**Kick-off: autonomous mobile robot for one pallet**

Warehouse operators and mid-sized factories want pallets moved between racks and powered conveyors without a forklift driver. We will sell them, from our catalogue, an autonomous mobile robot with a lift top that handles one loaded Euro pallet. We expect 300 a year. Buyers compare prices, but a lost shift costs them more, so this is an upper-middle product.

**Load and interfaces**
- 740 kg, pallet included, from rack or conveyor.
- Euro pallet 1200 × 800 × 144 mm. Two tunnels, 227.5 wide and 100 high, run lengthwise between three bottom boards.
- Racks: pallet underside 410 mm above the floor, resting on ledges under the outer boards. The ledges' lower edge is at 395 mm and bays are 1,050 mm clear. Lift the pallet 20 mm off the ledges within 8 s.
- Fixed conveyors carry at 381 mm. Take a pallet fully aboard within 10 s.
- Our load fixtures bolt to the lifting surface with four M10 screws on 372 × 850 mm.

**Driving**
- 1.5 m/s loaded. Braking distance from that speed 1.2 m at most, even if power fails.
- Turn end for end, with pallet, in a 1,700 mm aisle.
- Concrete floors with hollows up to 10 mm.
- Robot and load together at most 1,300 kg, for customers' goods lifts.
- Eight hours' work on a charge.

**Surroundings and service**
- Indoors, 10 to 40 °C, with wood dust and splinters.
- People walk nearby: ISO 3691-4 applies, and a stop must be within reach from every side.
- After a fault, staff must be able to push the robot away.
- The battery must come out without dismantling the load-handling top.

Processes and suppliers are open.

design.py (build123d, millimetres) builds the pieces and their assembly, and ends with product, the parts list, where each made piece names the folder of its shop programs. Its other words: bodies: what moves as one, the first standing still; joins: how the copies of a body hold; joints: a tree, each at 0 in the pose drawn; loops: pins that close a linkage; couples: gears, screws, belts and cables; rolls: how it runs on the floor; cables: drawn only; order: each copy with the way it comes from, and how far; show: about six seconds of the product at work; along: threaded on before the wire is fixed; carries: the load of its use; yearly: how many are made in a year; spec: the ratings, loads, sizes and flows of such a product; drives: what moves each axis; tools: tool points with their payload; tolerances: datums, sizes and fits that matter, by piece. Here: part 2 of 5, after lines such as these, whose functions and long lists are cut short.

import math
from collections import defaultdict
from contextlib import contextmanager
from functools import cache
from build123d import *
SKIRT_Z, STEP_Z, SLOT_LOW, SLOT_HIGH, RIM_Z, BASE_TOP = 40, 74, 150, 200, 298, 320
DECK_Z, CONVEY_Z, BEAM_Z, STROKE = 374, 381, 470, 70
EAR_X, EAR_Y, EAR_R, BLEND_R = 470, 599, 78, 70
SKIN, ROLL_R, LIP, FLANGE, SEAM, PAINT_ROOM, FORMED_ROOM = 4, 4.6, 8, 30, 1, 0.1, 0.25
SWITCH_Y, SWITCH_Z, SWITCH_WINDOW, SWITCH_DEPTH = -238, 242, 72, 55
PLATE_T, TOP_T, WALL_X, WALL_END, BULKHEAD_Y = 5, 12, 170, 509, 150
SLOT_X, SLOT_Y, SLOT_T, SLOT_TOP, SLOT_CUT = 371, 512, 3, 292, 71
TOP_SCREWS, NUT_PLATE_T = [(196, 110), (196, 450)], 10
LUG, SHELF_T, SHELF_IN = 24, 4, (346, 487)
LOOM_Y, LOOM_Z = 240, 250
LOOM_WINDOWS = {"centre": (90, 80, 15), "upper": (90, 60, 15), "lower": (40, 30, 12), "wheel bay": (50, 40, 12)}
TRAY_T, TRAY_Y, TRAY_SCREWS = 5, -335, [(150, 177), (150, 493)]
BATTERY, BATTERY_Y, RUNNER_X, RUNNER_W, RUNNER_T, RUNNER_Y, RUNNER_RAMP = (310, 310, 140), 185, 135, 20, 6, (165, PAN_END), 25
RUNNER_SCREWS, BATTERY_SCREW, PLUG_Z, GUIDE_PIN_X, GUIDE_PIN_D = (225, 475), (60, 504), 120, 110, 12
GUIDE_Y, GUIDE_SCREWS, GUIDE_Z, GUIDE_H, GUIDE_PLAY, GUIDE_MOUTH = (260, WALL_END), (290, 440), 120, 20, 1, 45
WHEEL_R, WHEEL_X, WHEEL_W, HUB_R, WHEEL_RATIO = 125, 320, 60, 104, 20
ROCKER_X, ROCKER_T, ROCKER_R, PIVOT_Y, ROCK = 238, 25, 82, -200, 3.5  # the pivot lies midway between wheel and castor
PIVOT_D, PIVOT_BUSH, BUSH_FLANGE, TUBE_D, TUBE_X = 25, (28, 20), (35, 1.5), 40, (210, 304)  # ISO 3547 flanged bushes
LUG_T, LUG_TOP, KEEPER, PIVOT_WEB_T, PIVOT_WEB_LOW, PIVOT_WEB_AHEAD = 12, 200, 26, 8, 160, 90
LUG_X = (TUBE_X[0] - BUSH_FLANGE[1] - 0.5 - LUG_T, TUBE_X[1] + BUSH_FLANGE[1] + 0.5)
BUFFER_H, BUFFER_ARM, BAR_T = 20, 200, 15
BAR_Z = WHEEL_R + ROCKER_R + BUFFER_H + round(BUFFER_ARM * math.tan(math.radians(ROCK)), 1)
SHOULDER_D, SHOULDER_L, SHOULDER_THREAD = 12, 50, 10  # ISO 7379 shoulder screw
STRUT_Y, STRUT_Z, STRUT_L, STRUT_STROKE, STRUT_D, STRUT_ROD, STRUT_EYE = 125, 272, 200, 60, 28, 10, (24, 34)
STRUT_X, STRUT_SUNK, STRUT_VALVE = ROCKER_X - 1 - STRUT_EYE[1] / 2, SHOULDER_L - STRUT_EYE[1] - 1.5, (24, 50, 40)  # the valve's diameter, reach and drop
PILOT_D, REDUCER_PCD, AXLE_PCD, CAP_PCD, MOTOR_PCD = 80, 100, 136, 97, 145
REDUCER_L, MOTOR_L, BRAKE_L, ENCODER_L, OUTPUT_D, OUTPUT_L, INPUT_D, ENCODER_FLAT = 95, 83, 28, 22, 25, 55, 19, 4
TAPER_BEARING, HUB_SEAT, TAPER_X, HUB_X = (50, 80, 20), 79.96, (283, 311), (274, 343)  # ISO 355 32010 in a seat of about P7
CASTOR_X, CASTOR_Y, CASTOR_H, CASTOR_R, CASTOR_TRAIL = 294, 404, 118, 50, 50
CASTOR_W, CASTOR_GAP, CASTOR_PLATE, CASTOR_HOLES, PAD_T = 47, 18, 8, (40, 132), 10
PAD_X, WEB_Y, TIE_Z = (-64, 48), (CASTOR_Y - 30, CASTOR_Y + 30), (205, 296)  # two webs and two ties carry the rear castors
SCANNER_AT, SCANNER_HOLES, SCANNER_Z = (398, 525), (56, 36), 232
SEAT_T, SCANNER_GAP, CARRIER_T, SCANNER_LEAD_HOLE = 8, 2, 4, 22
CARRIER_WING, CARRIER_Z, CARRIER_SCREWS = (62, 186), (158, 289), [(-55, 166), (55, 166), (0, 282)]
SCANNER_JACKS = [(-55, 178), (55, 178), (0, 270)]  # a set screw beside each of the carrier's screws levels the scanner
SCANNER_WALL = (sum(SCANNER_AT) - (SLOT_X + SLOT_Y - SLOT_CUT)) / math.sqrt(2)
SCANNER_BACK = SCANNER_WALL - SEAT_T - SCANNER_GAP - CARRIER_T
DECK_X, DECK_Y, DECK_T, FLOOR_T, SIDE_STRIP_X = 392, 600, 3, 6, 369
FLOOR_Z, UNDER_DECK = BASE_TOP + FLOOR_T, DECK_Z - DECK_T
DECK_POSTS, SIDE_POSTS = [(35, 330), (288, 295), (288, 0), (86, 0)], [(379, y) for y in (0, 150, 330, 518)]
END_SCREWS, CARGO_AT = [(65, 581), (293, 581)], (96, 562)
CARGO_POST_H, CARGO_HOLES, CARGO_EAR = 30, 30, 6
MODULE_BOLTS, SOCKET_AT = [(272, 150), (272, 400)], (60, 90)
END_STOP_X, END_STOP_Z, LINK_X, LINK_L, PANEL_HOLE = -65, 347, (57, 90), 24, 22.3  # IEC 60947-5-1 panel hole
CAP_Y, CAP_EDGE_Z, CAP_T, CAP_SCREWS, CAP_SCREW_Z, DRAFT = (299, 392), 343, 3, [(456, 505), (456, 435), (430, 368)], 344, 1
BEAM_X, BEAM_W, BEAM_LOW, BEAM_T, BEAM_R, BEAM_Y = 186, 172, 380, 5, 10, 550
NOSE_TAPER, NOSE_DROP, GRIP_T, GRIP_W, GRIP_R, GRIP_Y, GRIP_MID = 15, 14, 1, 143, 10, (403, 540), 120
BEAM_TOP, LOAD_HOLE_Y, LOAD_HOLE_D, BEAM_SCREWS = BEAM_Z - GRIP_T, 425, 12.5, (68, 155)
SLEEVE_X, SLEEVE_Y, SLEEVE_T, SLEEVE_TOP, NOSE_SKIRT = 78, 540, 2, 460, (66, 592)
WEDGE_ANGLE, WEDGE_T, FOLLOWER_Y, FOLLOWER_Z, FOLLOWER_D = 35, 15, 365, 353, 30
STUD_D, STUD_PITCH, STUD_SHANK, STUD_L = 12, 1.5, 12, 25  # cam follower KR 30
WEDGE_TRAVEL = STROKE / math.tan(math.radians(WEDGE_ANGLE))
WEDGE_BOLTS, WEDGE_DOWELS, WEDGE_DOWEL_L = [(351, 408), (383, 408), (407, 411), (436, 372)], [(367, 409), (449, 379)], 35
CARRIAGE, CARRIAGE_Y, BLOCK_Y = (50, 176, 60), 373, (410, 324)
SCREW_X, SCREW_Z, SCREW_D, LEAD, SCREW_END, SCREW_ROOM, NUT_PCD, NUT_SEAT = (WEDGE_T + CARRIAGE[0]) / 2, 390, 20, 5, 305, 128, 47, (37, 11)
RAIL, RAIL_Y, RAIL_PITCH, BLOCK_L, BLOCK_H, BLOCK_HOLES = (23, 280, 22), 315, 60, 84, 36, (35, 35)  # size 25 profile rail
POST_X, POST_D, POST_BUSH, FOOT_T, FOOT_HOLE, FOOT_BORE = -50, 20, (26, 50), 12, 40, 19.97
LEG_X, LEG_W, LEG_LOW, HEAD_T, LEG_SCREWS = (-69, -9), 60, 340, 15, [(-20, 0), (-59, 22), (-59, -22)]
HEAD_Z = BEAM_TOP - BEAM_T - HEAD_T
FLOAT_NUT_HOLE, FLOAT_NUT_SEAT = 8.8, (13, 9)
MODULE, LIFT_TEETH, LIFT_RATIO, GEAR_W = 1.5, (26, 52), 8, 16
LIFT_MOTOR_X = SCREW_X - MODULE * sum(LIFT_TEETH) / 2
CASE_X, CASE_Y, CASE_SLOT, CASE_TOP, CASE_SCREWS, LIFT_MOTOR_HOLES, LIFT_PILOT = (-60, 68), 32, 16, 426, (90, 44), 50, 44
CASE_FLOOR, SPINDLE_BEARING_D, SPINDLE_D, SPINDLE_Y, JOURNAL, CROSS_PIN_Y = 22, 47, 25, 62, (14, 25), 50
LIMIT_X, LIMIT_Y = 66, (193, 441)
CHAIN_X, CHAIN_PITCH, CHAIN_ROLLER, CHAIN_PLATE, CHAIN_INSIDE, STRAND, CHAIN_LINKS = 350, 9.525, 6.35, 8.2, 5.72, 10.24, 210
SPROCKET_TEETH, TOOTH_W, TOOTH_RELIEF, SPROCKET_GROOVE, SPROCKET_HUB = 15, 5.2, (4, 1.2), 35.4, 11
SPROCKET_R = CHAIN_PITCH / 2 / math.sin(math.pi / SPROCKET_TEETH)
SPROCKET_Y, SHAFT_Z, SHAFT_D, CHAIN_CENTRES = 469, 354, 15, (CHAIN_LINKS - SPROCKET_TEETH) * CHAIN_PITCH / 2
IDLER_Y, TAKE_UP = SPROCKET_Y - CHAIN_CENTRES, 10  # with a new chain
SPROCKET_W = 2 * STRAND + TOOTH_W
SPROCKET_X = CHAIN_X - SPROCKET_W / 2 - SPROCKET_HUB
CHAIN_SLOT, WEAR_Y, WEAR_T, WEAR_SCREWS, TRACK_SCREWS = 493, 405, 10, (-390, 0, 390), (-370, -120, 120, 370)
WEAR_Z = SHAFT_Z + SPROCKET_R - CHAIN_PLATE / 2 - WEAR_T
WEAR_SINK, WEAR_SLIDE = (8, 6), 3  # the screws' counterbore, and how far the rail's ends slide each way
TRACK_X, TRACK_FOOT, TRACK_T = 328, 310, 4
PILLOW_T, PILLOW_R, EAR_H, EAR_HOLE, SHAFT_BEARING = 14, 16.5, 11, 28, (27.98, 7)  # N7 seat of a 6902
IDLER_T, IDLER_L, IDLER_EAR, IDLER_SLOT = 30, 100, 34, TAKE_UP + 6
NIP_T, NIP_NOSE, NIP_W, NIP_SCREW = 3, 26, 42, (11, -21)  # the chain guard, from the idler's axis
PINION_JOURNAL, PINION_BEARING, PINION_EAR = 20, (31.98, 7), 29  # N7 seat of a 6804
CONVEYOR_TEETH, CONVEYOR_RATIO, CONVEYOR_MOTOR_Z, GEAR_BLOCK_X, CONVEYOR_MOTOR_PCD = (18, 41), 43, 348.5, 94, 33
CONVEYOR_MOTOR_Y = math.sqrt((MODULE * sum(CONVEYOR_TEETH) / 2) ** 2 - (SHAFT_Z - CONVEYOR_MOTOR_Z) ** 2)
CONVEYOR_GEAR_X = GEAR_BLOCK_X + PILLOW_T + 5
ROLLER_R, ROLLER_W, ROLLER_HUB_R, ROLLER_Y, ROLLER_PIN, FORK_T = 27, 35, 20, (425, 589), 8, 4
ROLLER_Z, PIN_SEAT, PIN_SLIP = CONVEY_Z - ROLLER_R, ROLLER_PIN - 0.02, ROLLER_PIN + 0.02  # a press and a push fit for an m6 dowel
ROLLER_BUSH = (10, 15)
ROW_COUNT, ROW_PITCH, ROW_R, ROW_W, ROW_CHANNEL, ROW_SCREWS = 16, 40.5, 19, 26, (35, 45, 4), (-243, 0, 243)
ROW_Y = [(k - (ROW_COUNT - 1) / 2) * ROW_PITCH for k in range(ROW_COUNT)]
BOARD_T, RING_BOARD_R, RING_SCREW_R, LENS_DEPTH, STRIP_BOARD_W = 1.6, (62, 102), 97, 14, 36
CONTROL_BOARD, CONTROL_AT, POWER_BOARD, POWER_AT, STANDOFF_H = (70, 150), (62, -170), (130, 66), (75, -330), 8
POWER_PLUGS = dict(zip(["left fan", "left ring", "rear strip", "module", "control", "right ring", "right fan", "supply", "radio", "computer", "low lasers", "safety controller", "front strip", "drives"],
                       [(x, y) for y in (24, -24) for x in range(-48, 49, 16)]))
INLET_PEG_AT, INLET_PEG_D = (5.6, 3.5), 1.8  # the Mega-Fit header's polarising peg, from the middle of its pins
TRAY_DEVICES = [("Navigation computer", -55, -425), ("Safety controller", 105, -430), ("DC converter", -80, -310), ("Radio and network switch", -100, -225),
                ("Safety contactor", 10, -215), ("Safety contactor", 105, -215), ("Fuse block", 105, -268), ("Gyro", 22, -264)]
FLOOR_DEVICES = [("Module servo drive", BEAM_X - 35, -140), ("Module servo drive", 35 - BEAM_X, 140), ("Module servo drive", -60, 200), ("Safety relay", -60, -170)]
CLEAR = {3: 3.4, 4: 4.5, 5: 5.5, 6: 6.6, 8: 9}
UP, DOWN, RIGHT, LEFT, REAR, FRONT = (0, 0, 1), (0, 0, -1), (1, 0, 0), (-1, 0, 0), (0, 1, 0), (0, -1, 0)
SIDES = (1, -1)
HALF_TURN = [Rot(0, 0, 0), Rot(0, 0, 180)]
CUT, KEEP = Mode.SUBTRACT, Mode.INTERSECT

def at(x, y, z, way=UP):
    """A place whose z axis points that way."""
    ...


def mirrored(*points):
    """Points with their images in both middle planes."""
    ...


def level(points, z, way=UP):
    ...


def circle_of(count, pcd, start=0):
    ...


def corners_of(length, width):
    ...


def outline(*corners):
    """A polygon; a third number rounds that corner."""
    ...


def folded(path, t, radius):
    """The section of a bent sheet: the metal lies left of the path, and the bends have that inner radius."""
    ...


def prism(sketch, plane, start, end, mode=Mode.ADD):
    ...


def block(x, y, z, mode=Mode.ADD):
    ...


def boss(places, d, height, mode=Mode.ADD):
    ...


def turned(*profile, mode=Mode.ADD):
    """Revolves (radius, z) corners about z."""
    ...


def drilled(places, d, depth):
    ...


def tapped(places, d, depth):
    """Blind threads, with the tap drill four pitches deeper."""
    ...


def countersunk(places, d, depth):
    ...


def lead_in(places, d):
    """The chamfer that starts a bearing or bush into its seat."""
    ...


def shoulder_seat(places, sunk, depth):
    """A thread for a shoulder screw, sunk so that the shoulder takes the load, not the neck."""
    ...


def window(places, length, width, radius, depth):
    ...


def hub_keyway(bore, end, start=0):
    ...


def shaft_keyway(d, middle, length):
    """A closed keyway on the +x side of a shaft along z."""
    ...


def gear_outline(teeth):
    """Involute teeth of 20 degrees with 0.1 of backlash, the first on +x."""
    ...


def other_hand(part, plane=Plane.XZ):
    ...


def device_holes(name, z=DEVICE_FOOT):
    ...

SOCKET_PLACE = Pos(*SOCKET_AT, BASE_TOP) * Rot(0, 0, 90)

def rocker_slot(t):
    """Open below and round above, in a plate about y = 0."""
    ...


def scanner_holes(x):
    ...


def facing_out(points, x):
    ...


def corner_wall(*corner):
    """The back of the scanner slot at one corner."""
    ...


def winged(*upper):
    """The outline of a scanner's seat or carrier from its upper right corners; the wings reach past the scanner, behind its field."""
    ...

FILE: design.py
@cache
def make_scanner_seat():
    """Welded on the outside of a corner wall; it has the threads for the scanner's carrier."""
    face = SEAT_T - SCANNER_WALL
    with BuildPart() as seat:
        prism(winged((24, CARRIER_WING[1], 8), (24, CARRIER_Z[1], 8)), Plane.YZ, -SCANNER_WALL, face)
        drilled(facing_out(CARRIER_SCREWS, face), 5, SEAT_T)
        drilled([at(face, 0, SCANNER_Z, RIGHT)], SCANNER_LEAD_HOLE, SEAT_T)
    return seat.part


@cache
def make_scanner_carrier():
    """Comes off with its scanner. Its screws and jacks face outward: the lower two pairs lie in the slot, the upper pair behind the corner cover."""
    with BuildPart() as carrier:
        prism(winged((40, CARRIER_WING[1], 6), (40, 262, 8), (12, CARRIER_Z[1], 6)), Plane.YZ, -SCANNER_BACK - CARRIER_T, -SCANNER_BACK)
        countersunk(scanner_holes(-SCANNER_BACK - CARRIER_T), 5, CARRIER_T)
        drilled(facing_out(CARRIER_SCREWS, -SCANNER_BACK), CLEAR[6], CARRIER_T)  # wide, so that the scanner can be rolled level
        drilled(facing_out(SCANNER_JACKS, -SCANNER_BACK), 5, CARRIER_T)
        drilled([at(-SCANNER_BACK, 0, SCANNER_Z, RIGHT)], SCANNER_LEAD_HOLE, CARRIER_T)
    return carrier.part


@cache
def make_plain_corner_wall():
    with BuildPart() as wall:
        add(other_hand(corner_wall((SLOT_X, SLOT_Y))))
        drilled([at(SLOT_X, SWITCH_Y, SWITCH_Z, RIGHT)], PANEL_HOLE, SLOT_T)
        block((SLOT_X - SLOT_T, SLOT_X), (SWITCH_Y - 1.7, SWITCH_Y + 1.7), (SWITCH_Z, SWITCH_Z + 13.1), CUT)  # IEC 60947-5-1 notch: the switch cannot turn
    return wall.part


@cache
def make_cover_lug():
    with BuildPart() as lug:
        block((-LUG / 2, LUG / 2), (-LUG / 2, LUG / 2), (0, PLATE_T))
        drilled([at(0, 0, PLATE_T)], 5, PLATE_T)
    return lug.part


@cache
def make_nut_plate():
    """Welded under a main wall's flange, for a screw of the top plate."""
    with BuildPart() as plate:
        block((-LUG / 2, LUG / 2), (-LUG / 2, LUG / 2), (0, NUT_PLATE_T))
        drilled([at(0, 0, NUT_PLATE_T)], 8, NUT_PLATE_T)
    return plate.part


@cache
def make_pivot_lug():
    """Its origin is the rocker's pivot; it spans from the pivot web to the bulkhead."""
    back, top = -PIVOT_Y - BULKHEAD_Y - PLATE_T, LUG_TOP - WHEEL_R
    with BuildPart() as lug:
        prism(outline((back, -26), (back, top), (-PIVOT_WEB_AHEAD, top), (-PIVOT_WEB_AHEAD, PIVOT_WEB_LOW - WHEEL_R), (-20, -26, 24)), Plane.YZ, 0, LUG_T)
        drilled([at(LUG_T, 0, 0, RIGHT)], PIVOT_D, LUG_T)
        drilled([at(LUG_T, KEEPER, 0, RIGHT)], 6, LUG_T)
    return lug.part


@cache
def make_pivot_web():
    """Bridges the rocker from main wall to corner wall, and carries the front of both lugs. y = 0 is its middle plane."""
    half = PIVOT_WEB_T / 2
    with BuildPart() as web:
        block((WALL_X + PLATE_T, SLOT_X - SLOT_T), (-half, half), (PIVOT_WEB_LOW, BAR_Z))
        rocker_slot(PIVOT_WEB_T)
    return web.part


@cache
def make_stop_bar():
    with BuildPart() as bar:
        block((-ROCKER_T / 2, ROCKER_T / 2), (SLOT_T - SLOT_Y, BULKHEAD_Y + PLATE_T), (0, BAR_T))
    return bar.part


@cache
def make_strut_lug():
    """Stands on the stop bar; its origin is the strut's upper eye on the inboard face, y is up and z inboard."""
    foot = BAR_Z + BAR_T - STRUT_Z
    with BuildPart() as lug:
        prism(outline((-20, foot), (20, foot), (20, 18, 12), (-20, 18, 12)), Plane.XY, -ROCKER_T, 0)
        shoulder_seat([Location()], STRUT_SUNK, ROCKER_T)
    return lug.part


def castor_holes(z, way=UP):
    return level(corners_of(*CASTOR_HOLES), z, way)


@cache
def make_castor_pad():
    """Tapped, so that the castor is bolted on from below; +x is outboard."""
    with BuildPart() as pad:
        prism(outline((PAD_X[0], -78, 6), (PAD_X[1], -78, 12), (PAD_X[1], 78, 12), (PAD_X[0], 78, 6)), Plane.XY, 0, PAD_T)
        drilled(castor_holes(PAD_T), 8, PAD_T)
    return pad.part


@cache
def make_castor_web():
    """Two stand on each rear castor's pad, and meet the main wall only where a tie backs it."""
    low, x0, x1, (inner, outer) = CASTOR_H + PAD_T, WALL_X + PLATE_T, SLOT_X - SLOT_T, (CASTOR_X + x for x in PAD_X)
    with BuildPart() as web:
        prism(outline((x0, TIE_Z[0]), (inner, low), (outer, low), (outer, SLOT_LOW + 10, 6), (x1, SLOT_LOW + 10), (x1, 215), (x0 + 40, TIE_Z[1], 30), (x0, TIE_Z[1])), Plane.XZ, -PLATE_T / 2, PLATE_T / 2)
    return web.part


TIE_WINDOW = at(0, PLATE_T / 2, LOOM_Z, REAR)


@cache
def make_castor_tie():
    """Runs over the battery from wall to wall, in line with two castor webs, whose moments it sets against each other."""
    with BuildPart() as tie:
        block((-WALL_X, WALL_X), (-PLATE_T / 2, PLATE_T / 2), TIE_Z)
        window([TIE_WINDOW], *LOOM_WINDOWS["wheel bay"], PLATE_T)
    return tie.part


def board_holes(size, z):
    return level(corners_of(size[0] - 10, size[1] - 10), z)


@cache
def make_electronics_tray():
    with BuildPart() as tray:
        prism(outline(*[(x, TRAY_Y + y, 6) for x, y in ((-162, -168), (162, -168), (162, 168), (-162, 168))]), Plane.XY, 0, TRAY_T)
        drilled([at(s * x, -y, TRAY_T) for x, y in TRAY_SCREWS for s in SIDES], CLEAR[5], TRAY_T)
        drilled([Pos(x, y) * p for name, x, y in TRAY_DEVICES for p in device_holes(name, TRAY_T)], 4, TRAY_T)
        drilled([Pos(*POWER_AT) * p for p in board_holes(POWER_BOARD, TRAY_T)], 3, TRAY_T)
    return tray.part


@cache
def make_battery_runner():
    """Its ramp reaches the floor pan's edge; it fits either way round."""
    y0, y1 = RUNNER_Y
    with BuildPart() as runner:
        prism(outline((y0, 0), (y1, 0), (y1, 1), (y1 - RUNNER_RAMP, RUNNER_T), (y0 + RUNNER_RAMP, RUNNER_T), (y0, 1)), Plane.YZ, -RUNNER_W / 2, RUNNER_W / 2)
        countersunk([at(0, y, RUNNER_T) for y in RUNNER_SCREWS], 5, RUNNER_T)
    return runner.part


GUIDE_X = BATTERY[0] / 2 + GUIDE_PLAY


def guide_screws():
    return [at(GUIDE_X, y, 0, LEFT) for y in GUIDE_SCREWS]


@cache
def make_battery_guide():
    """Its flared mouth centres the battery before the pins reach their holes; z = 0 is its middle."""
    y0, y1 = GUIDE_Y
    with BuildPart() as guide:
        prism(outline((WALL_X, y0), (WALL_X, y1), (WALL_X - 1.5, y1), (GUIDE_X, y1 - GUIDE_MOUTH, 20), (GUIDE_X, y0)), Plane.XY, -GUIDE_H / 2, GUIDE_H / 2)
        countersunk(guide_screws(), 5, WALL_X - GUIDE_X)
    return guide.part


def plain_board(size):
    with BuildPart() as board:
        block((-size[0] / 2, size[0] / 2), (-size[1] / 2, size[1] / 2), (0, BOARD_T))
        drilled(board_holes(size, BOARD_T), 3.2, BOARD_T)
    return board.part


@cache
def make_power_board():
    blank = plain_board(POWER_BOARD)
    with BuildPart() as board:
        add(blank)
        drilled([Pos(*INLET_PEG_AT) * at(*POWER_PLUGS["supply"], BOARD_T)], INLET_PEG_D, BOARD_T)
    return board.part


@cache
def make_module_control_board():
    return plain_board(CONTROL_BOARD)


# ======================================================================== Rocker and drive wheel

BUFFER_Y = (PIVOT_Y + BUFFER_ARM, PIVOT_Y - BUFFER_ARM)


@cache
def make_rocker():
    """Its origin is the wheel's axis on the inboard face; x is along the robot, y up and z outboard."""
    pad, nose, tail, eye = CASTOR_H + PAD_T - WHEEL_R, -CASTOR_Y - 46, STRUT_Y + 18, STRUT_Z - STRUT_L - WHEEL_R
    with BuildPart() as rocker:
        prism(outline((tail, -ROCKER_R + 2, 25), (tail, eye + 15, 25), (50, ROCKER_R, 60), (BUFFER_Y[1] - 25, ROCKER_R, 15), (nose, 30, 15), (nose, pad), (86 - CASTOR_Y, pad, 25),
                      (PIVOT_Y - 25, -32, 40), (-110, -32, 40), (-55, -ROCKER_R + 2, 60)), Plane.XY, 0, ROCKER_T)
        window([at(-315, 42, ROCKER_T)], 130, 28, 13, ROCKER_T)
        window([at(-128, 25, ROCKER_T)], 50, 60, 20, ROCKER_T)
        shoulder_seat([at(STRUT_Y, eye, 0, DOWN)], STRUT_SUNK, ROCKER_T)
        drilled([at(0, 0, ROCKER_T)], PILOT_D, ROCKER_T)
        drilled([at(PIVOT_Y, 0, ROCKER_T)], TUBE_D, ROCKER_T)
        drilled(level(circle_of(4, REDUCER_PCD, 45), ROCKER_T), CLEAR[8], ROCKER_T)
        drilled(level(circle_of(4, REDUCER_PCD, 45), ROCKER_T), 14, 9)
        drilled(level(circle_of(6, AXLE_PCD), ROCKER_T), 8, ROCKER_T)
        tapped([at(y, ROCKER_R, ROCKER_T / 2, REAR) for y in BUFFER_Y], 6, 9)
    return rocker.part


@cache
def make_rocker_mirrored():
    return other_hand(make_rocker(), Plane.YZ)


def pivot_tube(bore):
    """z = 0 is its shoulder, on the rocker's outboard face."""
    r, mouth, (z0, z1) = TUBE_D / 2 - 0.04, PIVOT_BUSH[0] / 2 + 0.6, (x - AXLE_X for x in TUBE_X)
    sink = mouth - bore / 2
    return [(mouth, z0), (r - 1, z0), (r, z0 + 1), (r, 0), (r + 2, 0), (r + 2, z1), (mouth, z1), (bore / 2, z1 - sink), (bore / 2, z0 + sink)]


@cache
def make_pivot_tube():
    """Welded through the rocker; it sets the bushes far enough apart for the moment of the overhung wheel and castor."""
    with BuildPart() as tube:
        turned(*pivot_tube(PIVOT_BUSH[0]))
    return tube.part


@cache
def make_pivot_pin():
    """z = 0 is under its head, which a washer on the keeper screw holds down."""
    r, length = PIVOT_D / 2 - 0.015, LUG_X[1] + LUG_T - LUG_X[0]
    with BuildPart() as pin:
        turned((0, -length), (r - 1, -length), (r, 1 - length), (r, 0), (19.5, 0), (19.5, 4), (0, 4))
    return pin.part


@cache
def make_pin_keeper():
    """A stepped washer that laps over the pin's head."""
    with BuildPart() as keeper:
        turned((CLEAR[6] / 2, 0), (6, 0), (6, 4), (11, 4), (11, 7), (CLEAR[6] / 2, 7))
    return keeper.part


AXLE_X, AXLE_BORE = ROCKER_X + ROCKER_T, 40
NUT_X = TAPER_X[1] + TAPER_BEARING[2]


@cache
def make_wheel_axle():
    """Hollow, so that the reducer's shaft and the drive flange pass through it; z = 0 is the rocker's face."""
    seat, pilot, end = TAPER_BEARING[0] / 2, PILOT_D / 2 - 0.015, HUB_X[1] - AXLE_X - 1
    with BuildPart() as axle:
        turned((AXLE_BORE / 2, -5), (pilot - 0.5, -5), (pilot, -4.5), (pilot, 0), (78, 0), (78, 10), (30, 10), (30, TAPER_X[0] - AXLE_X - 1), (29, TAPER_X[0] - AXLE_X),
               (seat, TAPER_X[0] - AXLE_X), (seat, end - 1), (seat - 1, end), (AXLE_BORE / 2, end))
        drilled(level(circle_of(6, AXLE_PCD), 10), CLEAR[8], 10)
    return axle.part


@cache
def make_wheel_hub():
    """z = 0 is the middle of the tread."""
    z0, z1, half, seat = HUB_X[0] - WHEEL_X, HUB_X[1] - WHEEL_X, WHEEL_W / 2, HUB_SEAT / 2
    inner, outer = TAPER_X[0] + TAPER_BEARING[2] - WHEEL_X, TAPER_X[1] - WHEEL_X
    with BuildPart() as hub:
        turned((seat + 0.5, z0), (56, z0), (56, -half), (HUB_R, -half), (HUB_R, half), (HUB_R - 12, half), (HUB_R - 12, z1), (seat + 0.5, z1), (seat, z1 - 0.5),
               (seat, outer), (seat - 3, outer), (seat - 3, inner), (seat, inner), (seat, z0 + 0.5))
        drilled(level(circle_of(6, 146, 30), z1), 25, z1 + half)
        tapped(level(circle_of(6, CAP_PCD), z1), 6, 12)
    return hub.part


@cache
def make_drive_tyre():
    half = WHEEL_W / 2
    with BuildPart() as tyre:
        turned((HUB_R, -half), (WHEEL_R, -half, 4), (WHEEL_R, half, 4), (HUB_R, half))
    return tyre.part


FLANGE_SLEEVE, FLANGE_KEYED, FLANGE_RELIEF, FLANGE_T, END_CAP = HUB_X[1] - ROCKER_X - 8, 48, 33, 8, (35, 7)


@cache
def make_drive_flange():
    """Keyed to the reducer's shaft and screwed to the hub; z = 0 is the inner end of its sleeve."""
    bore, length, seat, floor = OUTPUT_D / 2, FLANGE_SLEEVE + FLANGE_T, END_CAP[0] / 2, FLANGE_SLEEVE + FLANGE_T - END_CAP[1]
    with BuildPart() as flange:
        r = AXLE_BORE / 2 - 0.5
        turned((bore + 0.5, 0), (r - 0.5, 0), (r, 0.5), (r, FLANGE_SLEEVE), (55, FLANGE_SLEEVE), (55, length), (seat + 0.5, length), (seat, length - 0.5),
               (seat, floor), (FLANGE_RELIEF / 2, floor), (FLANGE_RELIEF / 2, FLANGE_KEYED), (bore, FLANGE_KEYED), (bore, 0.5))
        hub_keyway(OUTPUT_D, FLANGE_KEYED)
        drilled(level(circle_of(6, CAP_PCD), length), CLEAR[6], FLANGE_T)
    return flange.part


# ======================================================================== Frame and covers of the module

BEAM_PLACES = [turn * Pos(BEAM_X, 0, 0) for turn in HALF_TURN]
ROLLER_PLACES = [turn * Pos(x, y, ROLLER_Z) for turn in HALF_TURN for x, y in ((0, ROLLER_Y[0]), (-CHAIN_X, ROLLER_Y[1]), (0, ROLLER_Y[1]), (CHAIN_X, ROLLER_Y[1]))]
PILLOW_X = SPROCKET_X - PILLOW_T
IDLER_X = SPROCKET_X - 0.2 - IDLER_T / 2
GEAR_BLOCK_HOLES, CONVEYOR_GEAR_L = (-EAR_HOLE, CONVEYOR_MOTOR_Y + 32), GEAR_W + 10
PINION_BLOCK_X = CONVEYOR_GEAR_X + CONVEYOR_GEAR_L + 1
FLOOR_DEVICE_PLACES = [(name, Pos(x, y, FLOOR_Z) * Rot(0, 0, 90)) for name, x, y in FLOOR_DEVICES]


def rail_holes(z):
    return [at(0, k * RAIL_PITCH, z, DOWN) for k in range(-2, 3)]


def case_holes():
    return [(sum(CASE_X) / 2 + x, y) for x, y in corners_of(*CASE_SCREWS)]


def foot_holes(z, way=UP):
    return level([(0, FOOT_HOLE), (0, -FOOT_HOLE)], z, way)


def limit_holes(z):
    return level([(0, 10), (0, -10)], z)


def cargo_holes(z):
    return level([(CARGO_HOLES / 2, 0), (-CARGO_HOLES / 2, 0)], z)


def idler_screws(s):
    """In the block's slots, which leave the take-up outward and 1 inward."""
    return [(s * IDLER_X, IDLER_Y + e * IDLER_EAR - (TAKE_UP - 1) / 2) for e in SIDES]


@cache
def make_module_floor():
    """Carries all of the module."""
    lift = lambda places: [beam * p for beam in BEAM_PLACES for p in places]
    x, y = DECK_X - DECK_T - 0.5, DECK_Y - DECK_T
    with BuildPart() as floor:
        block((-x, x), (-y, y), (BASE_TOP, FLOOR_Z))
        window([Pos(0, 0, FLOOR_T) * SOCKET_PLACE], 100, 56, 10, FLOOR_T)
        window(level(mirrored((220, 515)), FLOOR_Z), 100, 80, 15, FLOOR_T)
        window(level(mirrored((230, 105)), FLOOR_Z), 50, 110, 15, FLOOR_T)
        window([at(PINION_BLOCK_X - 1 - GEAR_W / 2, SPROCKET_Y, FLOOR_Z)], GEAR_W + 6, 42, 4, FLOOR_T)  # the conveyor's gear dips into it
        drilled(level(mirrored(*MODULE_BOLTS), FLOOR_Z), CLEAR[8], FLOOR_T)
        drilled(level(mirrored(*DECK_POSTS, *SIDE_POSTS), FLOOR_Z), 4, FLOOR_T)
        drilled([Pos(*centre) * p for centre in mirrored(CARGO_AT) for p in cargo_holes(FLOOR_Z)], 3, FLOOR_T)
        countersunk(lift([Pos(SCREW_X, s * RAIL_Y) * p for s in SIDES for p in rail_holes(BASE_TOP)]), 6, FLOOR_T)
        countersunk(lift([at(POST_X, s * FOLLOWER_Y, BASE_TOP, DOWN) for s in SIDES]), 8, FLOOR_T)
        countersunk(lift([Pos(POST_X, s * FOLLOWER_Y) * p for s in SIDES for p in foot_holes(BASE_TOP, DOWN)]), 6, FLOOR_T)
        drilled(lift([Pos(LIMIT_X, y) * p for y in LIMIT_Y for p in limit_holes(FLOOR_Z)]), 3, FLOOR_T)
        countersunk(lift(level(case_holes(), BASE_TOP, DOWN)), 6, FLOOR_T)
        drilled([place * p for name, place in FLOOR_DEVICE_PLACES for p in device_holes(name, 0)], 4, FLOOR_T)
        drilled([Pos(*CONTROL_AT) * p for p in board_holes(CONTROL_BOARD, FLOOR_Z)], 3, FLOOR_T)
        conveyor = [(s * (PILLOW_X + PILLOW_T / 2), SPROCKET_Y + e * EAR_HOLE) for s in SIDES for e in SIDES] + idler_screws(1) + idler_screws(-1)
        conveyor += [(PINION_BLOCK_X + PILLOW_T / 2, SPROCKET_Y + CONVEYOR_MOTOR_Y + s * PINION_EAR) for s in SIDES]
        conveyor += [(GEAR_BLOCK_X + PILLOW_T / 2, SPROCKET_Y + y) for y in GEAR_BLOCK_HOLES] + [(s * TRACK_FOOT, y) for s in SIDES for y in TRACK_SCREWS]
        drilled(level(conveyor + [(0, y) for y in ROW_SCREWS], FLOOR_Z), 5, FLOOR_T)
    return floor.part


@cache
def make_module_end_wall():
    """As it stands at the front."""
    half, notch = DECK_X - DECK_T - 0.5, ROLLER_W / 2 + 2
    face = lambda x, z: at(x, -DECK_Y, z, FRONT)
    with BuildPart() as wall:
        prism(folded([(28 - DECK_Y, UNDER_DECK), (-DECK_Y, UNDER_DECK), (-DECK_Y, BASE_TOP)], DECK_T, 3), Plane.YZ, -half, half)
        for x in (-CHAIN_X, 0, CHAIN_X):
            block((x - notch, x + notch), (-DECK_Y, 0), (FLOOR_Z + 1, DECK_Z), CUT)
        for s in SIDES:
            block((s * (half - 3), s * half), (-DECK_Y, 0), (UNDER_DECK - 8, DECK_Z), CUT)  # clears the side cover's bend
        drilled([face(x, END_STOP_Z) for x in (END_STOP_X, *LINK_X)], PANEL_HOLE, DECK_T)
        drilled([face(183, 343)], 9, DECK_T)
        window([face(s * 272, 332) for s in SIDES], 13, 9, 4.4, DECK_T)
        drilled([at(s * x, -y, UNDER_DECK) for x, y in END_SCREWS for s in SIDES], 5.4, DECK_T)  # for clinch nuts M4
    return wall.part


def deck_screws():
    return [p for p in mirrored(*DECK_POSTS, *END_SCREWS) if p[0] > 0]


@cache
def make_deck_cover():
    edge, end, notch, z = SIDE_STRIP_X - SEAM / 2, DECK_Y - 2, ROLLER_W / 2 + 2, (UNDER_DECK, DECK_Z)
    with BuildPart() as deck:
        block((SEAM / 2, edge), (-end, end), z)
        window([at(BEAM_X, 0, DECK_Z)], 2 * SLEEVE_X, 2 * SLEEVE_Y, 4, DECK_T)
        block((CHAIN_X - notch, edge), (-CHAIN_SLOT, CHAIN_SLOT), z, CUT)
        block((0, ROW_W / 2 + 2), (ROW_Y[0] - ROW_R, ROW_Y[-1] + ROW_R), z, CUT)
        for s in SIDES:
            for x in (0, CHAIN_X):
                block((x - notch, x + notch), (s * (ROLLER_Y[1] - 25), s * DECK_Y), z, CUT)
            block((0, notch), (s * (ROLLER_Y[0] - 24), s * (ROLLER_Y[0] + 24)), z, CUT)
        drilled([at(CARGO_AT[0], s * CARGO_AT[1], DECK_Z) for s in SIDES], 13, DECK_T)
        countersunk(level(deck_screws(), DECK_Z), 4, DECK_T)
    return deck.part

@cache
def make_beam_skirt():
    """Two of these stand in each deck opening and close the gap under the raised beam."""
    with BuildPart() as skirt:
        prism(folded([(SLEEVE_X, 5 - SLEEVE_Y), (SLEEVE_X, SLEEVE_Y), (5 - SLEEVE_X, SLEEVE_Y)], SLEEVE_T, 2), Plane.XY, UNDER_DECK, SLEEVE_TOP)
    return skirt.part


@cache
def make_nose_skirt():
    """Stands on the deck inside a beam's nose, and keeps fingers from under the raised nose.."""
    x, y = NOSE_SKIRT
    with BuildPart() as skirt:
        prism(folded([(SLEEVE_X, SLEEVE_Y + 1), (x, y), (-x, y), (-SLEEVE_X, SLEEVE_Y + 1)], SLEEVE_T, 2), Plane.XY, DECK_Z, BEAM_LOW + STROKE - 1)
    return skirt.part


def side_screws():
    return [p for p in mirrored(*SIDE_POSTS) if p[0] > 0]


@cache
def make_side_cover():
    with BuildPart() as cover:
        prism(folded([(DECK_X, BASE_TOP + 0.5), (DECK_X, DECK_Z), (SIDE_STRIP_X + SEAM / 2, DECK_Z)], DECK_T, 3), Plane.XZ, -DECK_Y, DECK_Y)
        countersunk(level(side_screws(), DECK_Z), 4, DECK_T)
    return cover.part


def cap_body(inset):
    """Drafted for a mould that opens upward; a slide forms the upright inboard face."""
    flare = math.atan2(CAP_Y[1] - CAP_Y[0], EAR_X - DECK_X)
    x0, x1, y1, rise = DECK_X + inset if inset else DECK_X - 2, EAR_X - inset, DECK_Y - inset, inset / math.cos(flare)
    flare_y = lambda x: CAP_Y[0] + rise + (x - DECK_X) * math.tan(flare)
    with BuildPart() as body:
        base = Plane.XY.offset(BASE_TOP) * outline((x0, flare_y(x0)), (x1, flare_y(x1), 60 - inset), (x1, y1, 72 - inset), (x0, y1))
        extrude(base, amount=DECK_Z - BASE_TOP - inset, dir=UP, taper=DRAFT)
        prism(outline((DECK_X + 5, DECK_Z - inset), (EAR_X + 1, DECK_Z), (EAR_X + 1, CAP_EDGE_Z - inset)), Plane.XZ, -DECK_Y, 0, CUT)
        block((0, DECK_X), (0, DECK_Y), (0, DECK_Z), CUT)
    return body.part


def cap_cones(z, d, height, sense, mode):
    """A drafted boss or hole at each of a cap's screws; sense 1 widens it upward."""
    with Locations(*level(CAP_SCREWS, z)):
        Cone(d / 2, d / 2 + sense * height * math.tan(math.radians(DRAFT)), height, align=(Align.CENTER, Align.CENTER, Align.MIN), mode=mode)


def cap_room():
    """The hollow round three bosses, and the screws' holes in them."""
    with BuildPart() as room:
        add(cap_body(CAP_T))
        cap_cones(BASE_TOP, 11, DECK_Z - BASE_TOP, 1, CUT)
        cap_cones(BASE_TOP, 5.4, CAP_SCREW_Z - BASE_TOP, -1, Mode.ADD)
    return room.part


def cap_outside():
    """With the wells for the screws' heads."""
    with BuildPart() as body:
        add(cap_body(0))
        cap_cones(CAP_SCREW_Z, 7.6, DECK_Z - CAP_SCREW_Z, 1, CUT)
    return body.part


@cache
def make_corner_cap():
    with BuildPart() as cap:
        add(cap_outside())
        add(cap_room(), mode=CUT)
    return cap.part


@cache
def make_corner_cap_mirrored():
    return other_hand(make_corner_cap())


# ======================================================================== Beams and lift

def beam_screws(end):
    return [(x, end * LOAD_HOLE_Y + y) for x, y in corners_of(*BEAM_SCREWS)]


@cache
def make_beam_shell():
    half = BEAM_W / 2
    with BuildPart() as shell:
        prism(folded([(half, BEAM_LOW), (half, BEAM_TOP), (-half, BEAM_TOP), (-half, BEAM_LOW)], BEAM_T, BEAM_R - BEAM_T), Plane.XZ, -BEAM_Y, BEAM_Y)
        countersunk(level(beam_screws(1) + beam_screws(-1), BEAM_TOP), 6, BEAM_T)
        drilled([at(0, s * LOAD_HOLE_Y, BEAM_TOP) for s in SIDES], LOAD_HOLE_D, BEAM_T)
    return shell.part


def nose_body(inset):
    """y = 0 is the seam with the shell, z = 0 the lower edge."""
    length = DECK_Y - BEAM_Y
    section = lambda y: Plane.XZ.offset(-y) * outline(*[(s * (BEAM_W / 2 - inset - NOSE_TAPER * y / length), h * (BEAM_TOP - BEAM_LOW - inset - NOSE_DROP * y / length))
                                                        for s, h in ((1, 0), (1, 1), (-1, 1), (-1, 0))])
    with BuildPart() as body:
        loft([section(0), section(length - inset)], ruled=True)
        fillet([e for e in body.edges() if e.center().Y > 1 and e.center().Z > 1], BEAM_R - inset)
    return body.part


@cache
def make_beam_nose():
    with BuildPart() as nose:
        add(nose_body(0))
        add(nose_body(BEAM_T), mode=CUT)
    return nose.part


def grip_pad(y0, y1):
    with BuildPart() as pad:
        prism(outline(*[(s * GRIP_W / 2, y, GRIP_R) for s, y in ((-1, y0), (1, y0), (1, y1), (-1, y1))]), Plane.XY, 0, GRIP_T)
    return pad.part


@cache
def make_end_grip_pad():
    with BuildPart() as pad:
        add(grip_pad(*GRIP_Y))
        drilled(level(beam_screws(1), GRIP_T), 16, GRIP_T)
        drilled([at(0, LOAD_HOLE_Y, GRIP_T)], 20, GRIP_T)
    return pad.part


@cache
def make_middle_grip_pad():
    return grip_pad(-GRIP_MID / 2, GRIP_MID / 2)


def leg_screws(y):
    return [(x, y + along) for x, along in LEG_SCREWS]


@cache
def make_head_plate():
    """Under the beam's top, with the M10 load hole. The beam's screws go into floating nuts, so that each leg finds its post before they are tightened.."""
    y0, y1 = FOLLOWER_Y - LEG_W / 2 - 2, LOAD_HOLE_Y + BEAM_SCREWS[1] / 2 + 12
    with BuildPart() as plate:
        prism(outline((LEG_X[0] - 1, y0, 6), (46, y0, 8), (46, y1, 8), (-46, y1, 8), (-46, 430, 20), (LEG_X[0] - 1, 400, 20)), Plane.XY, 0, HEAD_T)
        drilled(level(beam_screws(1), HEAD_T), FLOAT_NUT_HOLE, HEAD_T)
        drilled(level(beam_screws(1), 0, DOWN), *FLOAT_NUT_SEAT)
        drilled([at(0, LOAD_HOLE_Y, HEAD_T)], 10, HEAD_T)
        drilled([at(POST_X, FOLLOWER_Y, HEAD_T)], POST_D + 2, HEAD_T)
        countersunk(level(leg_screws(FOLLOWER_Y), HEAD_T), 6, HEAD_T)
    return plate.part


@cache
def make_head_plate_mirrored():
    return other_hand(make_head_plate())


@cache
def make_head_leg():
    """Slides on the guide post and carries the cam follower.."""
    with BuildPart() as leg:
        block(LEG_X, (-LEG_W / 2, LEG_W / 2), (LEG_LOW, HEAD_Z))
        drilled([at(POST_X, 0, HEAD_Z)], POST_D + 2, HEAD_Z - LEG_LOW)
        drilled([at(POST_X, 0, LEG_LOW, DOWN)], *POST_BUSH)
        lead_in([at(POST_X, 0, LEG_LOW, DOWN)], POST_BUSH[0])
        tapped(level(leg_screws(0), HEAD_Z), 6, 12)
        drilled([at(LEG_X[1], 0, FOLLOWER_Z, RIGHT)], STUD_D, LEG_X[1] - POST_X)
    return leg.part


def post_blank():
    r, length = POST_D / 2, HEAD_Z + HEAD_T - 2 - FLOOR_Z
    return [(0, 0), (r - 0.5, 0), (r, 0.5), (r, length - 1), (r - 1, length), (0, length)]


@cache
def make_guide_post():
    """Pressed into its foot, and drawn down onto the floor by a screw, which shares the moment of a load on the beam's edge.."""
    with BuildPart() as post:
        turned(*post_blank())
        tapped([at(0, 0, 0, DOWN)], 8, 16)
    return post.part


@cache
def make_post_foot():
    with BuildPart() as foot:
        prism(outline((-20, -51, 8), (20, -51, 8), (20, 51, 8), (-20, 51, 8)), Plane.XY, 0, FOOT_T)
        drilled([at(0, 0, FOOT_T)], FOOT_BORE, FOOT_T)
        drilled(foot_holes(FOOT_T), 6, FOOT_T)
    return foot.part


def wedge_slot():
    """The follower's track; its ends, 1 beyond the stroke, are the hard stops."""
    with BuildSketch() as slot:
        with Locations((FOLLOWER_Y + WEDGE_TRAVEL / 2, FOLLOWER_Z + STROKE / 2 + 0.1 / math.cos(math.radians(WEDGE_ANGLE)))):
            SlotCenterToCenter(math.hypot(WEDGE_TRAVEL, STROKE) + 2, FOLLOWER_D + 0.2, rotation=WEDGE_ANGLE)
    return slot.sketch


@cache
def make_lift_wedge():
    """Two dowels pass its load to the carriage, and four screws hold it on.."""
    with BuildPart() as wedge:
        prism(outline((339, 328, 8), (400, 328, 20), (456, 360, 10), (490, 412, 20), (490, 447, 16), (445, 447, 20), (402, 419, 20), (339, 419, 8)), Plane.YZ, -WEDGE_T / 2, WEDGE_T / 2)
        prism(wedge_slot(), Plane.YZ, -WEDGE_T, WEDGE_T, CUT)
        drilled(facing_out(WEDGE_BOLTS, WEDGE_T / 2), 6, WEDGE_T)
        drilled(facing_out(WEDGE_DOWELS, WEDGE_T / 2), PIN_SEAT, WEDGE_T)
    return wedge.part


CARRIAGE_Z, BLOCK_SCREW_SUNK = FLOOR_Z + BLOCK_H, 7
NUT_PLACE = at(0, CARRIAGE_Y - CARRIAGE[1] / 2, SCREW_Z, FRONT)


def block_screws(sunk):
    return [at(x, middle + y, CARRIAGE_Z + CARRIAGE[2] - sunk) for middle in BLOCK_Y for x, y in corners_of(*BLOCK_HOLES)]


@cache
def make_lift_carriage():
    """Joins ball nut, two rail blocks and wedge."""
    width, length, height = CARRIAGE
    with BuildPart() as carriage:
        block((-width / 2, width / 2), (CARRIAGE_Y - length / 2, CARRIAGE_Y + length / 2), (CARRIAGE_Z, CARRIAGE_Z + height))
        drilled([NUT_PLACE], *NUT_SEAT)
        drilled([NUT_PLACE], SCREW_D + 4, SCREW_ROOM)
        tapped([NUT_PLACE * p for p in level(circle_of(4, NUT_PCD, 45), 0)], 6, 12)
        drilled(block_screws(0), CLEAR[6], height)
        drilled(block_screws(0), 11, BLOCK_SCREW_SUNK)
        drilled(facing_out(WEDGE_BOLTS, width / 2), CLEAR[6], width)
        drilled(facing_out(WEDGE_DOWELS, width / 2), PIN_SLIP, width)
    return carriage.part


LIFT_MOTOR_PLACE = at(LIFT_MOTOR_X, CASE_Y, SCREW_Z, REAR)


@cache
def make_lift_gear_case():
    with BuildPart() as case:
        block(CASE_X, (-CASE_Y, CASE_Y), (FLOOR_Z, CASE_TOP))
        block(CASE_X, (-CASE_SLOT, CASE_SLOT), (FLOOR_Z + CASE_FLOOR, CASE_TOP), CUT)
        drilled([at(SCREW_X, CASE_Y, SCREW_Z, REAR)], SPINDLE_BEARING_D, 2 * CASE_Y)
        lead_in([at(SCREW_X, s * CASE_Y, SCREW_Z, (0, s, 0)) for s in SIDES], SPINDLE_BEARING_D)
        drilled([LIFT_MOTOR_PLACE], LIFT_PILOT, CASE_Y)
        drilled([LIFT_MOTOR_PLACE * p for p in level(corners_of(LIFT_MOTOR_HOLES, LIFT_MOTOR_HOLES), 0)], 5, CASE_Y)
        tapped(level(case_holes(), FLOOR_Z, DOWN), 6, 12)
    return case.part


CLIP_GROOVE = (23.9, 1.3)  # DIN 471 for a shaft of 25
SNAP_GROOVE, BEARING_OUT = 44.6, 3  # ISO 464: the groove of a 6005 NR, and how far the bearing stands out of the case


@cache
def make_lift_spindle():
    """Carries the gear and both ball screws."""
    r, (groove, width) = SPINDLE_D / 2, CLIP_GROOVE
    clip = CASE_Y + BEARING_OUT
    half = [(r, clip), (groove / 2, clip), (groove / 2, clip + width), (r, clip + width), (r, SPINDLE_Y - 0.5), (r - 0.5, SPINDLE_Y), (0, SPINDLE_Y)]
    with BuildPart() as spindle:
        turned(*half, *[(x, -z) for x, z in half[::-1]])
        drilled([at(0, 0, SPINDLE_Y), at(0, 0, -SPINDLE_Y, DOWN)], JOURNAL[0], JOURNAL[1] + 2)
        drilled([at(r, 0, s * CROSS_PIN_Y, RIGHT) for s in SIDES], 5, SPINDLE_D)
        shaft_keyway(SPINDLE_D, 0, 25)
    return spindle.part


def gear_blank(teeth, bore, hub_d, hub_l, _, journal):
    tip, r, end, seat = MODULE * (teeth + 2) / 2, bore / 2, GEAR_W + hub_l, PINION_JOURNAL / 2
    stub = [(seat - 0.5, -journal), (seat, 0.5 - journal), (seat, -1), (seat + 1.5, -1), (seat + 1.5, 0)] if journal else []
    return [(r + 0.5, -journal), *stub, (tip, 0), (tip, GEAR_W), (hub_d / 2, GEAR_W), (hub_d / 2, end), (r + 0.5, end), (r, end - 0.5), (r, 0.5 - journal)]


def spur_gear(teeth, bore, hub_d, hub_l, set_screw, journal):
    """Teeth from z = 0, then a hub with a set screw over the key."""
    with BuildPart() as gear:
        turned(*gear_blank(teeth, bore, hub_d, hub_l, set_screw, journal))
        prism(gear_outline(teeth), Plane.XY, -journal, GEAR_W + hub_l, KEEP)
        hub_keyway(bore, GEAR_W + hub_l, -journal)
        drilled([at(hub_d / 2, 0, GEAR_W + hub_l / 2, RIGHT)], set_screw, hub_d / 2)
    return gear.part


GEARS = {  # teeth, bore, hub diameter, hub length, set screw, journal
    "Lift pinion": (LIFT_TEETH[0], 12, 28, 11, 4, 0), "Lift gear": (LIFT_TEETH[1], SPINDLE_D, 45, 14, 5, 0),
    "Conveyor pinion": (CONVEYOR_TEETH[0], 12, 23, CONVEYOR_GEAR_L - GEAR_W, 3, PINION_BEARING[1] + 1), "Conveyor gear": (CONVEYOR_TEETH[1], SHAFT_D, 30, CONVEYOR_GEAR_L - GEAR_W, 4, 0),
}


@cache
def make_lift_pinion():
    return spur_gear(*GEARS["Lift pinion"])


@cache
def make_lift_gear():
    return spur_gear(*GEARS["Lift gear"])


# ======================================================================== Conveyor

@cache
def make_conveyor_pinion():
    """Its journal runs in the pinion block, which takes three quarters of the tooth force off the gearmotor's shaft."""
    return spur_gear(*GEARS["Conveyor pinion"])


@cache
def make_conveyor_gear():
    return spur_gear(*GEARS["Conveyor gear"])


SPROCKET_TIP, SPROCKET_HUB_D = SPROCKET_R + 2.2, 28


def sprocket_outline():
    """Roller seats with straight flanks that open at 56 degrees."""
    seat, opening = CHAIN_ROLLER / 2 + 0.1, math.radians(28)
    with BuildSketch() as sketch:
        Circle(SPROCKET_TIP)
        with PolarLocations(SPROCKET_R, SPROCKET_TEETH):
            Circle(seat, mode=CUT)
            foot, reach = (-seat * math.sin(opening), seat * math.cos(opening)), 5
            top = (foot[0] + reach * math.cos(opening), foot[1] + reach * math.sin(opening))
            Polygon((foot[0], -foot[1]), (top[0], -top[1]), top, foot, align=None, mode=CUT)
    return sketch.sketch


def sprocket_blank(bore):
    """Hub from z = 0, then three rows of teeth with the side relief and the grooves of ISO 606.."""
    groove, flank, relief, rows = SPROCKET_GROOVE / 2, SPROCKET_TIP - TOOTH_RELIEF[0], TOOTH_RELIEF[1], [SPROCKET_HUB + k * STRAND for k in range(3)]
    teeth = [p for z in rows for p in ((groove, z), (flank, z), (SPROCKET_TIP, z + relief), (SPROCKET_TIP, z + TOOTH_W - relief), (flank, z + TOOTH_W), (groove, z + TOOTH_W))]
    with BuildPart() as blank:
        turned((bore / 2, 0.5), (bore / 2 + 0.5, 0), (9.5, 0), (9.5, 1), (SPROCKET_HUB_D / 2, 1), (SPROCKET_HUB_D / 2, SPROCKET_HUB), *teeth[1:-1], (bore / 2, SPROCKET_HUB + SPROCKET_W))
    return blank.part


@cache
def make_idler_sprocket():
    with BuildPart() as sprocket:
        add(sprocket_blank(SHAFT_D))
        prism(sprocket_outline(), Plane.XY, 0, SPROCKET_HUB + SPROCKET_W, KEEP)
    return sprocket.part


@cache
def make_drive_sprocket():
    with BuildPart() as sprocket:
        add(make_idler_sprocket())
        hub_keyway(SHAFT_D, SPROCKET_HUB + SPROCKET_W)
        drilled([at(SPROCKET_HUB_D / 2, 0, 6, RIGHT)], 4, SPROCKET_HUB_D / 2)
    return sprocket.part


SHAFT_KEYS = [(SPROCKET_X + 17, 28), (-SPROCKET_X - 17, 28), (CONVEYOR_GEAR_X + 13, 25)]
GEAR_STOP_X = CONVEYOR_GEAR_X + CONVEYOR_GEAR_L + 1.5


@cache
def make_cross_shaft():
    """The sprockets sit flush with its ends and place the outer bearings."""
    half = CHAIN_X + 13
    with BuildPart() as shaft:
        boss([at(0, 0, -half)], SHAFT_D, 2 * half)
        for middle, length in SHAFT_KEYS:
            shaft_keyway(SHAFT_D, middle, length)
        drilled([at(0, SHAFT_D / 2, GEAR_STOP_X, REAR)], 3, SHAFT_D)
    return shaft.part


def pillow_outline(left, right, reach, back=PILLOW_R + 1):
    """Two ears and a boss round the shaft's axis, which is the origin."""
    low, ear = FLOOR_Z - SHAFT_Z, FLOOR_Z + EAR_H - SHAFT_Z
    return outline((left, low), (right, low), (right, ear, 2), (reach, ear, 4.5), (reach, PILLOW_R, 10), (-back, PILLOW_R, 10), (-back, ear, 4.5), (left, ear, 2))


def ear_holes(along, middle):
    return [at(x, FLOOR_Z + EAR_H - SHAFT_Z, middle, REAR) for x in along]


@cache
def make_pillow_block():
    with BuildPart() as pillow:
        prism(pillow_outline(-EAR_HOLE - 8, EAR_HOLE + 8, PILLOW_R + 1), Plane.XY, 0, PILLOW_T)
        drilled([at(0, 0, PILLOW_T)], *SHAFT_BEARING)
        lead_in([at(0, 0, PILLOW_T)], SHAFT_BEARING[0])
        drilled([at(0, 0, PILLOW_T)], 25, PILLOW_T)
        drilled(ear_holes((-EAR_HOLE, EAR_HOLE), PILLOW_T / 2), CLEAR[5], EAR_H)
    return pillow.part


CONVEYOR_MOTOR_PLACE = Pos(CONVEYOR_MOTOR_Y, CONVEYOR_MOTOR_Z - SHAFT_Z, 0)


@cache
def make_conveyor_gear_block():
    """Holds the gearmotor and the shaft's middle bearing at the gears' centre distance.."""
    with BuildPart() as gear_block:
        prism(pillow_outline(-EAR_HOLE - 8, GEAR_BLOCK_HOLES[1] + 8, CONVEYOR_MOTOR_Y + 21), Plane.XY, 0, PILLOW_T)
        drilled([at(0, 0, PILLOW_T)], *SHAFT_BEARING)
        lead_in([at(0, 0, PILLOW_T)], SHAFT_BEARING[0])
        drilled([at(0, 0, PILLOW_T), CONVEYOR_MOTOR_PLACE * at(0, 0, PILLOW_T)], 25, PILLOW_T)
        drilled([CONVEYOR_MOTOR_PLACE * p for p in level(circle_of(4, CONVEYOR_MOTOR_PCD, 45), PILLOW_T)], CLEAR[4], PILLOW_T)
        drilled(ear_holes(GEAR_BLOCK_HOLES, PILLOW_T / 2), CLEAR[5], EAR_H)
    return gear_block.part


@cache
def make_pinion_block():
    """Carries the far end of the conveyor's pinion."""
    axis = at(0, CONVEYOR_MOTOR_Z - SHAFT_Z, PILLOW_T)
    with BuildPart() as pinion_block:
        prism(pillow_outline(-PINION_EAR - 8, PINION_EAR + 8, 20, 20), Plane.XY, 0, PILLOW_T)
        drilled([axis], *PINION_BEARING)
        lead_in([axis], PINION_BEARING[0])
        drilled([axis], 29, PILLOW_T)
        drilled(ear_holes((-PINION_EAR, PINION_EAR), PILLOW_T / 2), CLEAR[5], EAR_H)
    return pinion_block.part


IDLER_SUNK = SHOULDER_L - SPROCKET_HUB - SPROCKET_W - 0.4
TENSION_X, TENSION_Y, TENSION_Z, TENSION_T = 9, IDLER_Y - IDLER_L / 2 - TAKE_UP - 1, FLOOR_Z + EAR_H / 2 - SHAFT_Z, 8


def nip_screws(z):
    return level([(s * NIP_SCREW[0], NIP_SCREW[1]) for s in SIDES], z)


@cache
def make_idler_block():
    """The tension screw draws it along its slots."""
    with BuildPart() as idler:
        prism(pillow_outline(-IDLER_L / 2, IDLER_L / 2, PILLOW_R + 1), Plane.XY, -IDLER_T / 2, IDLER_T / 2)
        shoulder_seat([at(0, 0, IDLER_T / 2)], IDLER_SUNK, IDLER_T)
        tapped(nip_screws(IDLER_T / 2), 4, 9)
        window(ear_holes((-IDLER_EAR, IDLER_EAR), 0), IDLER_SLOT, CLEAR[5], 2.7, EAR_H)
        tapped([at(s * IDLER_L / 2, TENSION_Z, TENSION_X, (s, 0, 0)) for s in SIDES], 5, TAKE_UP + 13)
    return idler.part


@cache
def make_chain_guard():
    """Fills the nip between chain and deck to under 4, and follows the take-up with the idler block."""
    tail, low, top, ledge = -IDLER_L / 2, FLOOR_Z + 0.5 - SHAFT_Z, UNDER_DECK - 0.5 - SHAFT_Z, -SPROCKET_HUB_D / 2 - 1
    with BuildPart() as guard:
        prism(folded([(0, 0), (top, 0), (top, NIP_W)], NIP_T, NIP_T), Plane.YZ, tail, -NIP_NOSE)
        prism(outline((tail, low), (20, low, 3), (20, ledge, 3), (-12, ledge, 5), (-NIP_NOSE, 0), (tail, 0)), Plane.XY, 0, NIP_T)
        countersunk(nip_screws(NIP_T), 4, NIP_T)
    return guard.part


@cache
def make_chain_guard_mirrored():
    return other_hand(make_chain_guard(), Plane.YZ)


@cache
def make_tension_lug():
    with BuildPart() as lug:
        block((-15, 15), (-TENSION_T, 0), (0, 18))
        drilled([at(0, 0, EAR_H / 2, REAR)], CLEAR[5], TENSION_T)
    return lug.part


@cache
def make_chain_track():
    """Carries the wear rail over the chain's return run.."""
    with BuildPart() as track:
        web = TRACK_X + TRACK_T / 2
        prism(folded([(TRACK_FOOT - 9, FLOOR_Z), (web, FLOOR_Z), (web, WEAR_Z - TRACK_T), (CHAIN_X + 17, WEAR_Z - TRACK_T)], TRACK_T, 4), Plane.XZ, -WEAR_Y, WEAR_Y)
        drilled([at(TRACK_FOOT, y, FLOOR_Z + TRACK_T) for y in TRACK_SCREWS], CLEAR[5], TRACK_T)
        drilled([at(CHAIN_X, y, WEAR_Z) for y in WEAR_SCREWS], 4, TRACK_T)
    return track.part


def wear_section():
    """The chain rolls on a ridge under each outer strand; its plates run clear of the flat."""
    flat, top = WEAR_T - 0.5, WEAR_T + (CHAIN_PLATE - CHAIN_ROLLER) / 2
    right = [(16, 0), (16, flat), (STRAND + 2.5, flat), (STRAND + 2.5, top), (STRAND - 2.5, top), (STRAND - 2.5, flat)]
    return right + [(-x, z) for x, z in right[::-1]]


@cache
def make_wear_rail():
    """The middle screw places it."""
    with BuildPart() as rail:
        prism(outline(*wear_section()), Plane.XZ, -WEAR_Y, WEAR_Y)
        for d, depth in (WEAR_SINK, (CLEAR[4], WEAR_T)):
            drilled([at(0, WEAR_SCREWS[1], WEAR_T)], d, depth)
            with BuildSketch(Plane.XY.offset(WEAR_T)):
                with Locations(*[(0, y) for y in WEAR_SCREWS[::2]]):
                    SlotCenterToCenter(2 * WEAR_SLIDE, d, rotation=90)
            extrude(amount=-depth, mode=CUT)
    return rail.part


FORK_X = ROLLER_W / 2 + 0.5 + FORK_T


@cache
def make_roller_fork():
    """Its origin is the roller's middle.."""
    back, front = -ROLLER_R - 2 - FORK_T, 7.5
    with BuildPart() as fork:
        prism(folded([(-FORK_X, front), (-FORK_X, back), (FORK_X, back), (FORK_X, front)], FORK_T, 4), Plane.XY, FLOOR_Z - ROLLER_Z, 10)
        drilled([at(FORK_X, 0, 0, RIGHT)], PIN_SEAT, 2 * FORK_X)
    return fork.part


@cache
def make_roller_hub():
    half, bore = ROLLER_W / 2, ROLLER_BUSH[0] / 2
    with BuildPart() as hub:
        turned((bore + 0.5, -half), (ROLLER_HUB_R, -half), (ROLLER_HUB_R, half), (bore + 0.5, half), (bore, half - 0.5), (bore, 0.5 - half))
    return hub.part


@cache
def make_roller_tyre():
    half = ROLLER_W / 2
    with BuildPart() as tyre:
        turned((ROLLER_HUB_R, -half), (ROLLER_R - 0.3, -half, 3), (ROLLER_R, 0), (ROLLER_R - 0.3, half, 3), (ROLLER_HUB_R, half))
    return tyre.part


@cache
def make_centre_roller():
    half, bore = ROW_W / 2, ROLLER_PIN / 2 + 0.1
    with BuildPart() as roller:
        turned((bore, -half), (ROW_R - 1.5, -half), (ROW_R, 1.5 - half), (ROW_R, half - 1.5), (ROW_R - 1.5, half), (bore, half))
    return roller.part


ROW_Z, CROSSINGS, CROSSING_Z, CROSSING_D = CONVEY_Z - ROW_R, [k * ROW_PITCH for k in (-2, -1, 1)], 338, 14


@cache
def make_roller_channel():
    (width, height, wall), end = ROW_CHANNEL, ROW_Y[-1] - 3 + ROW_R / 2 + 2
    with BuildPart() as channel:
        block((-width / 2, width / 2), (-end, end), (0, height))
        block((wall - width / 2, width / 2 - wall), (-end, end), (wall, height), CUT)
        drilled([at(width / 2, y, ROW_Z - FLOOR_Z, RIGHT) for y in ROW_Y], PIN_SEAT, width)
        drilled([at(width / 2, y, CROSSING_Z - FLOOR_Z, RIGHT) for y in CROSSINGS], CROSSING_D, width)  # cable ways
        drilled([at(0, y, wall) for y in ROW_SCREWS], CLEAR[5], wall)
    return channel.part
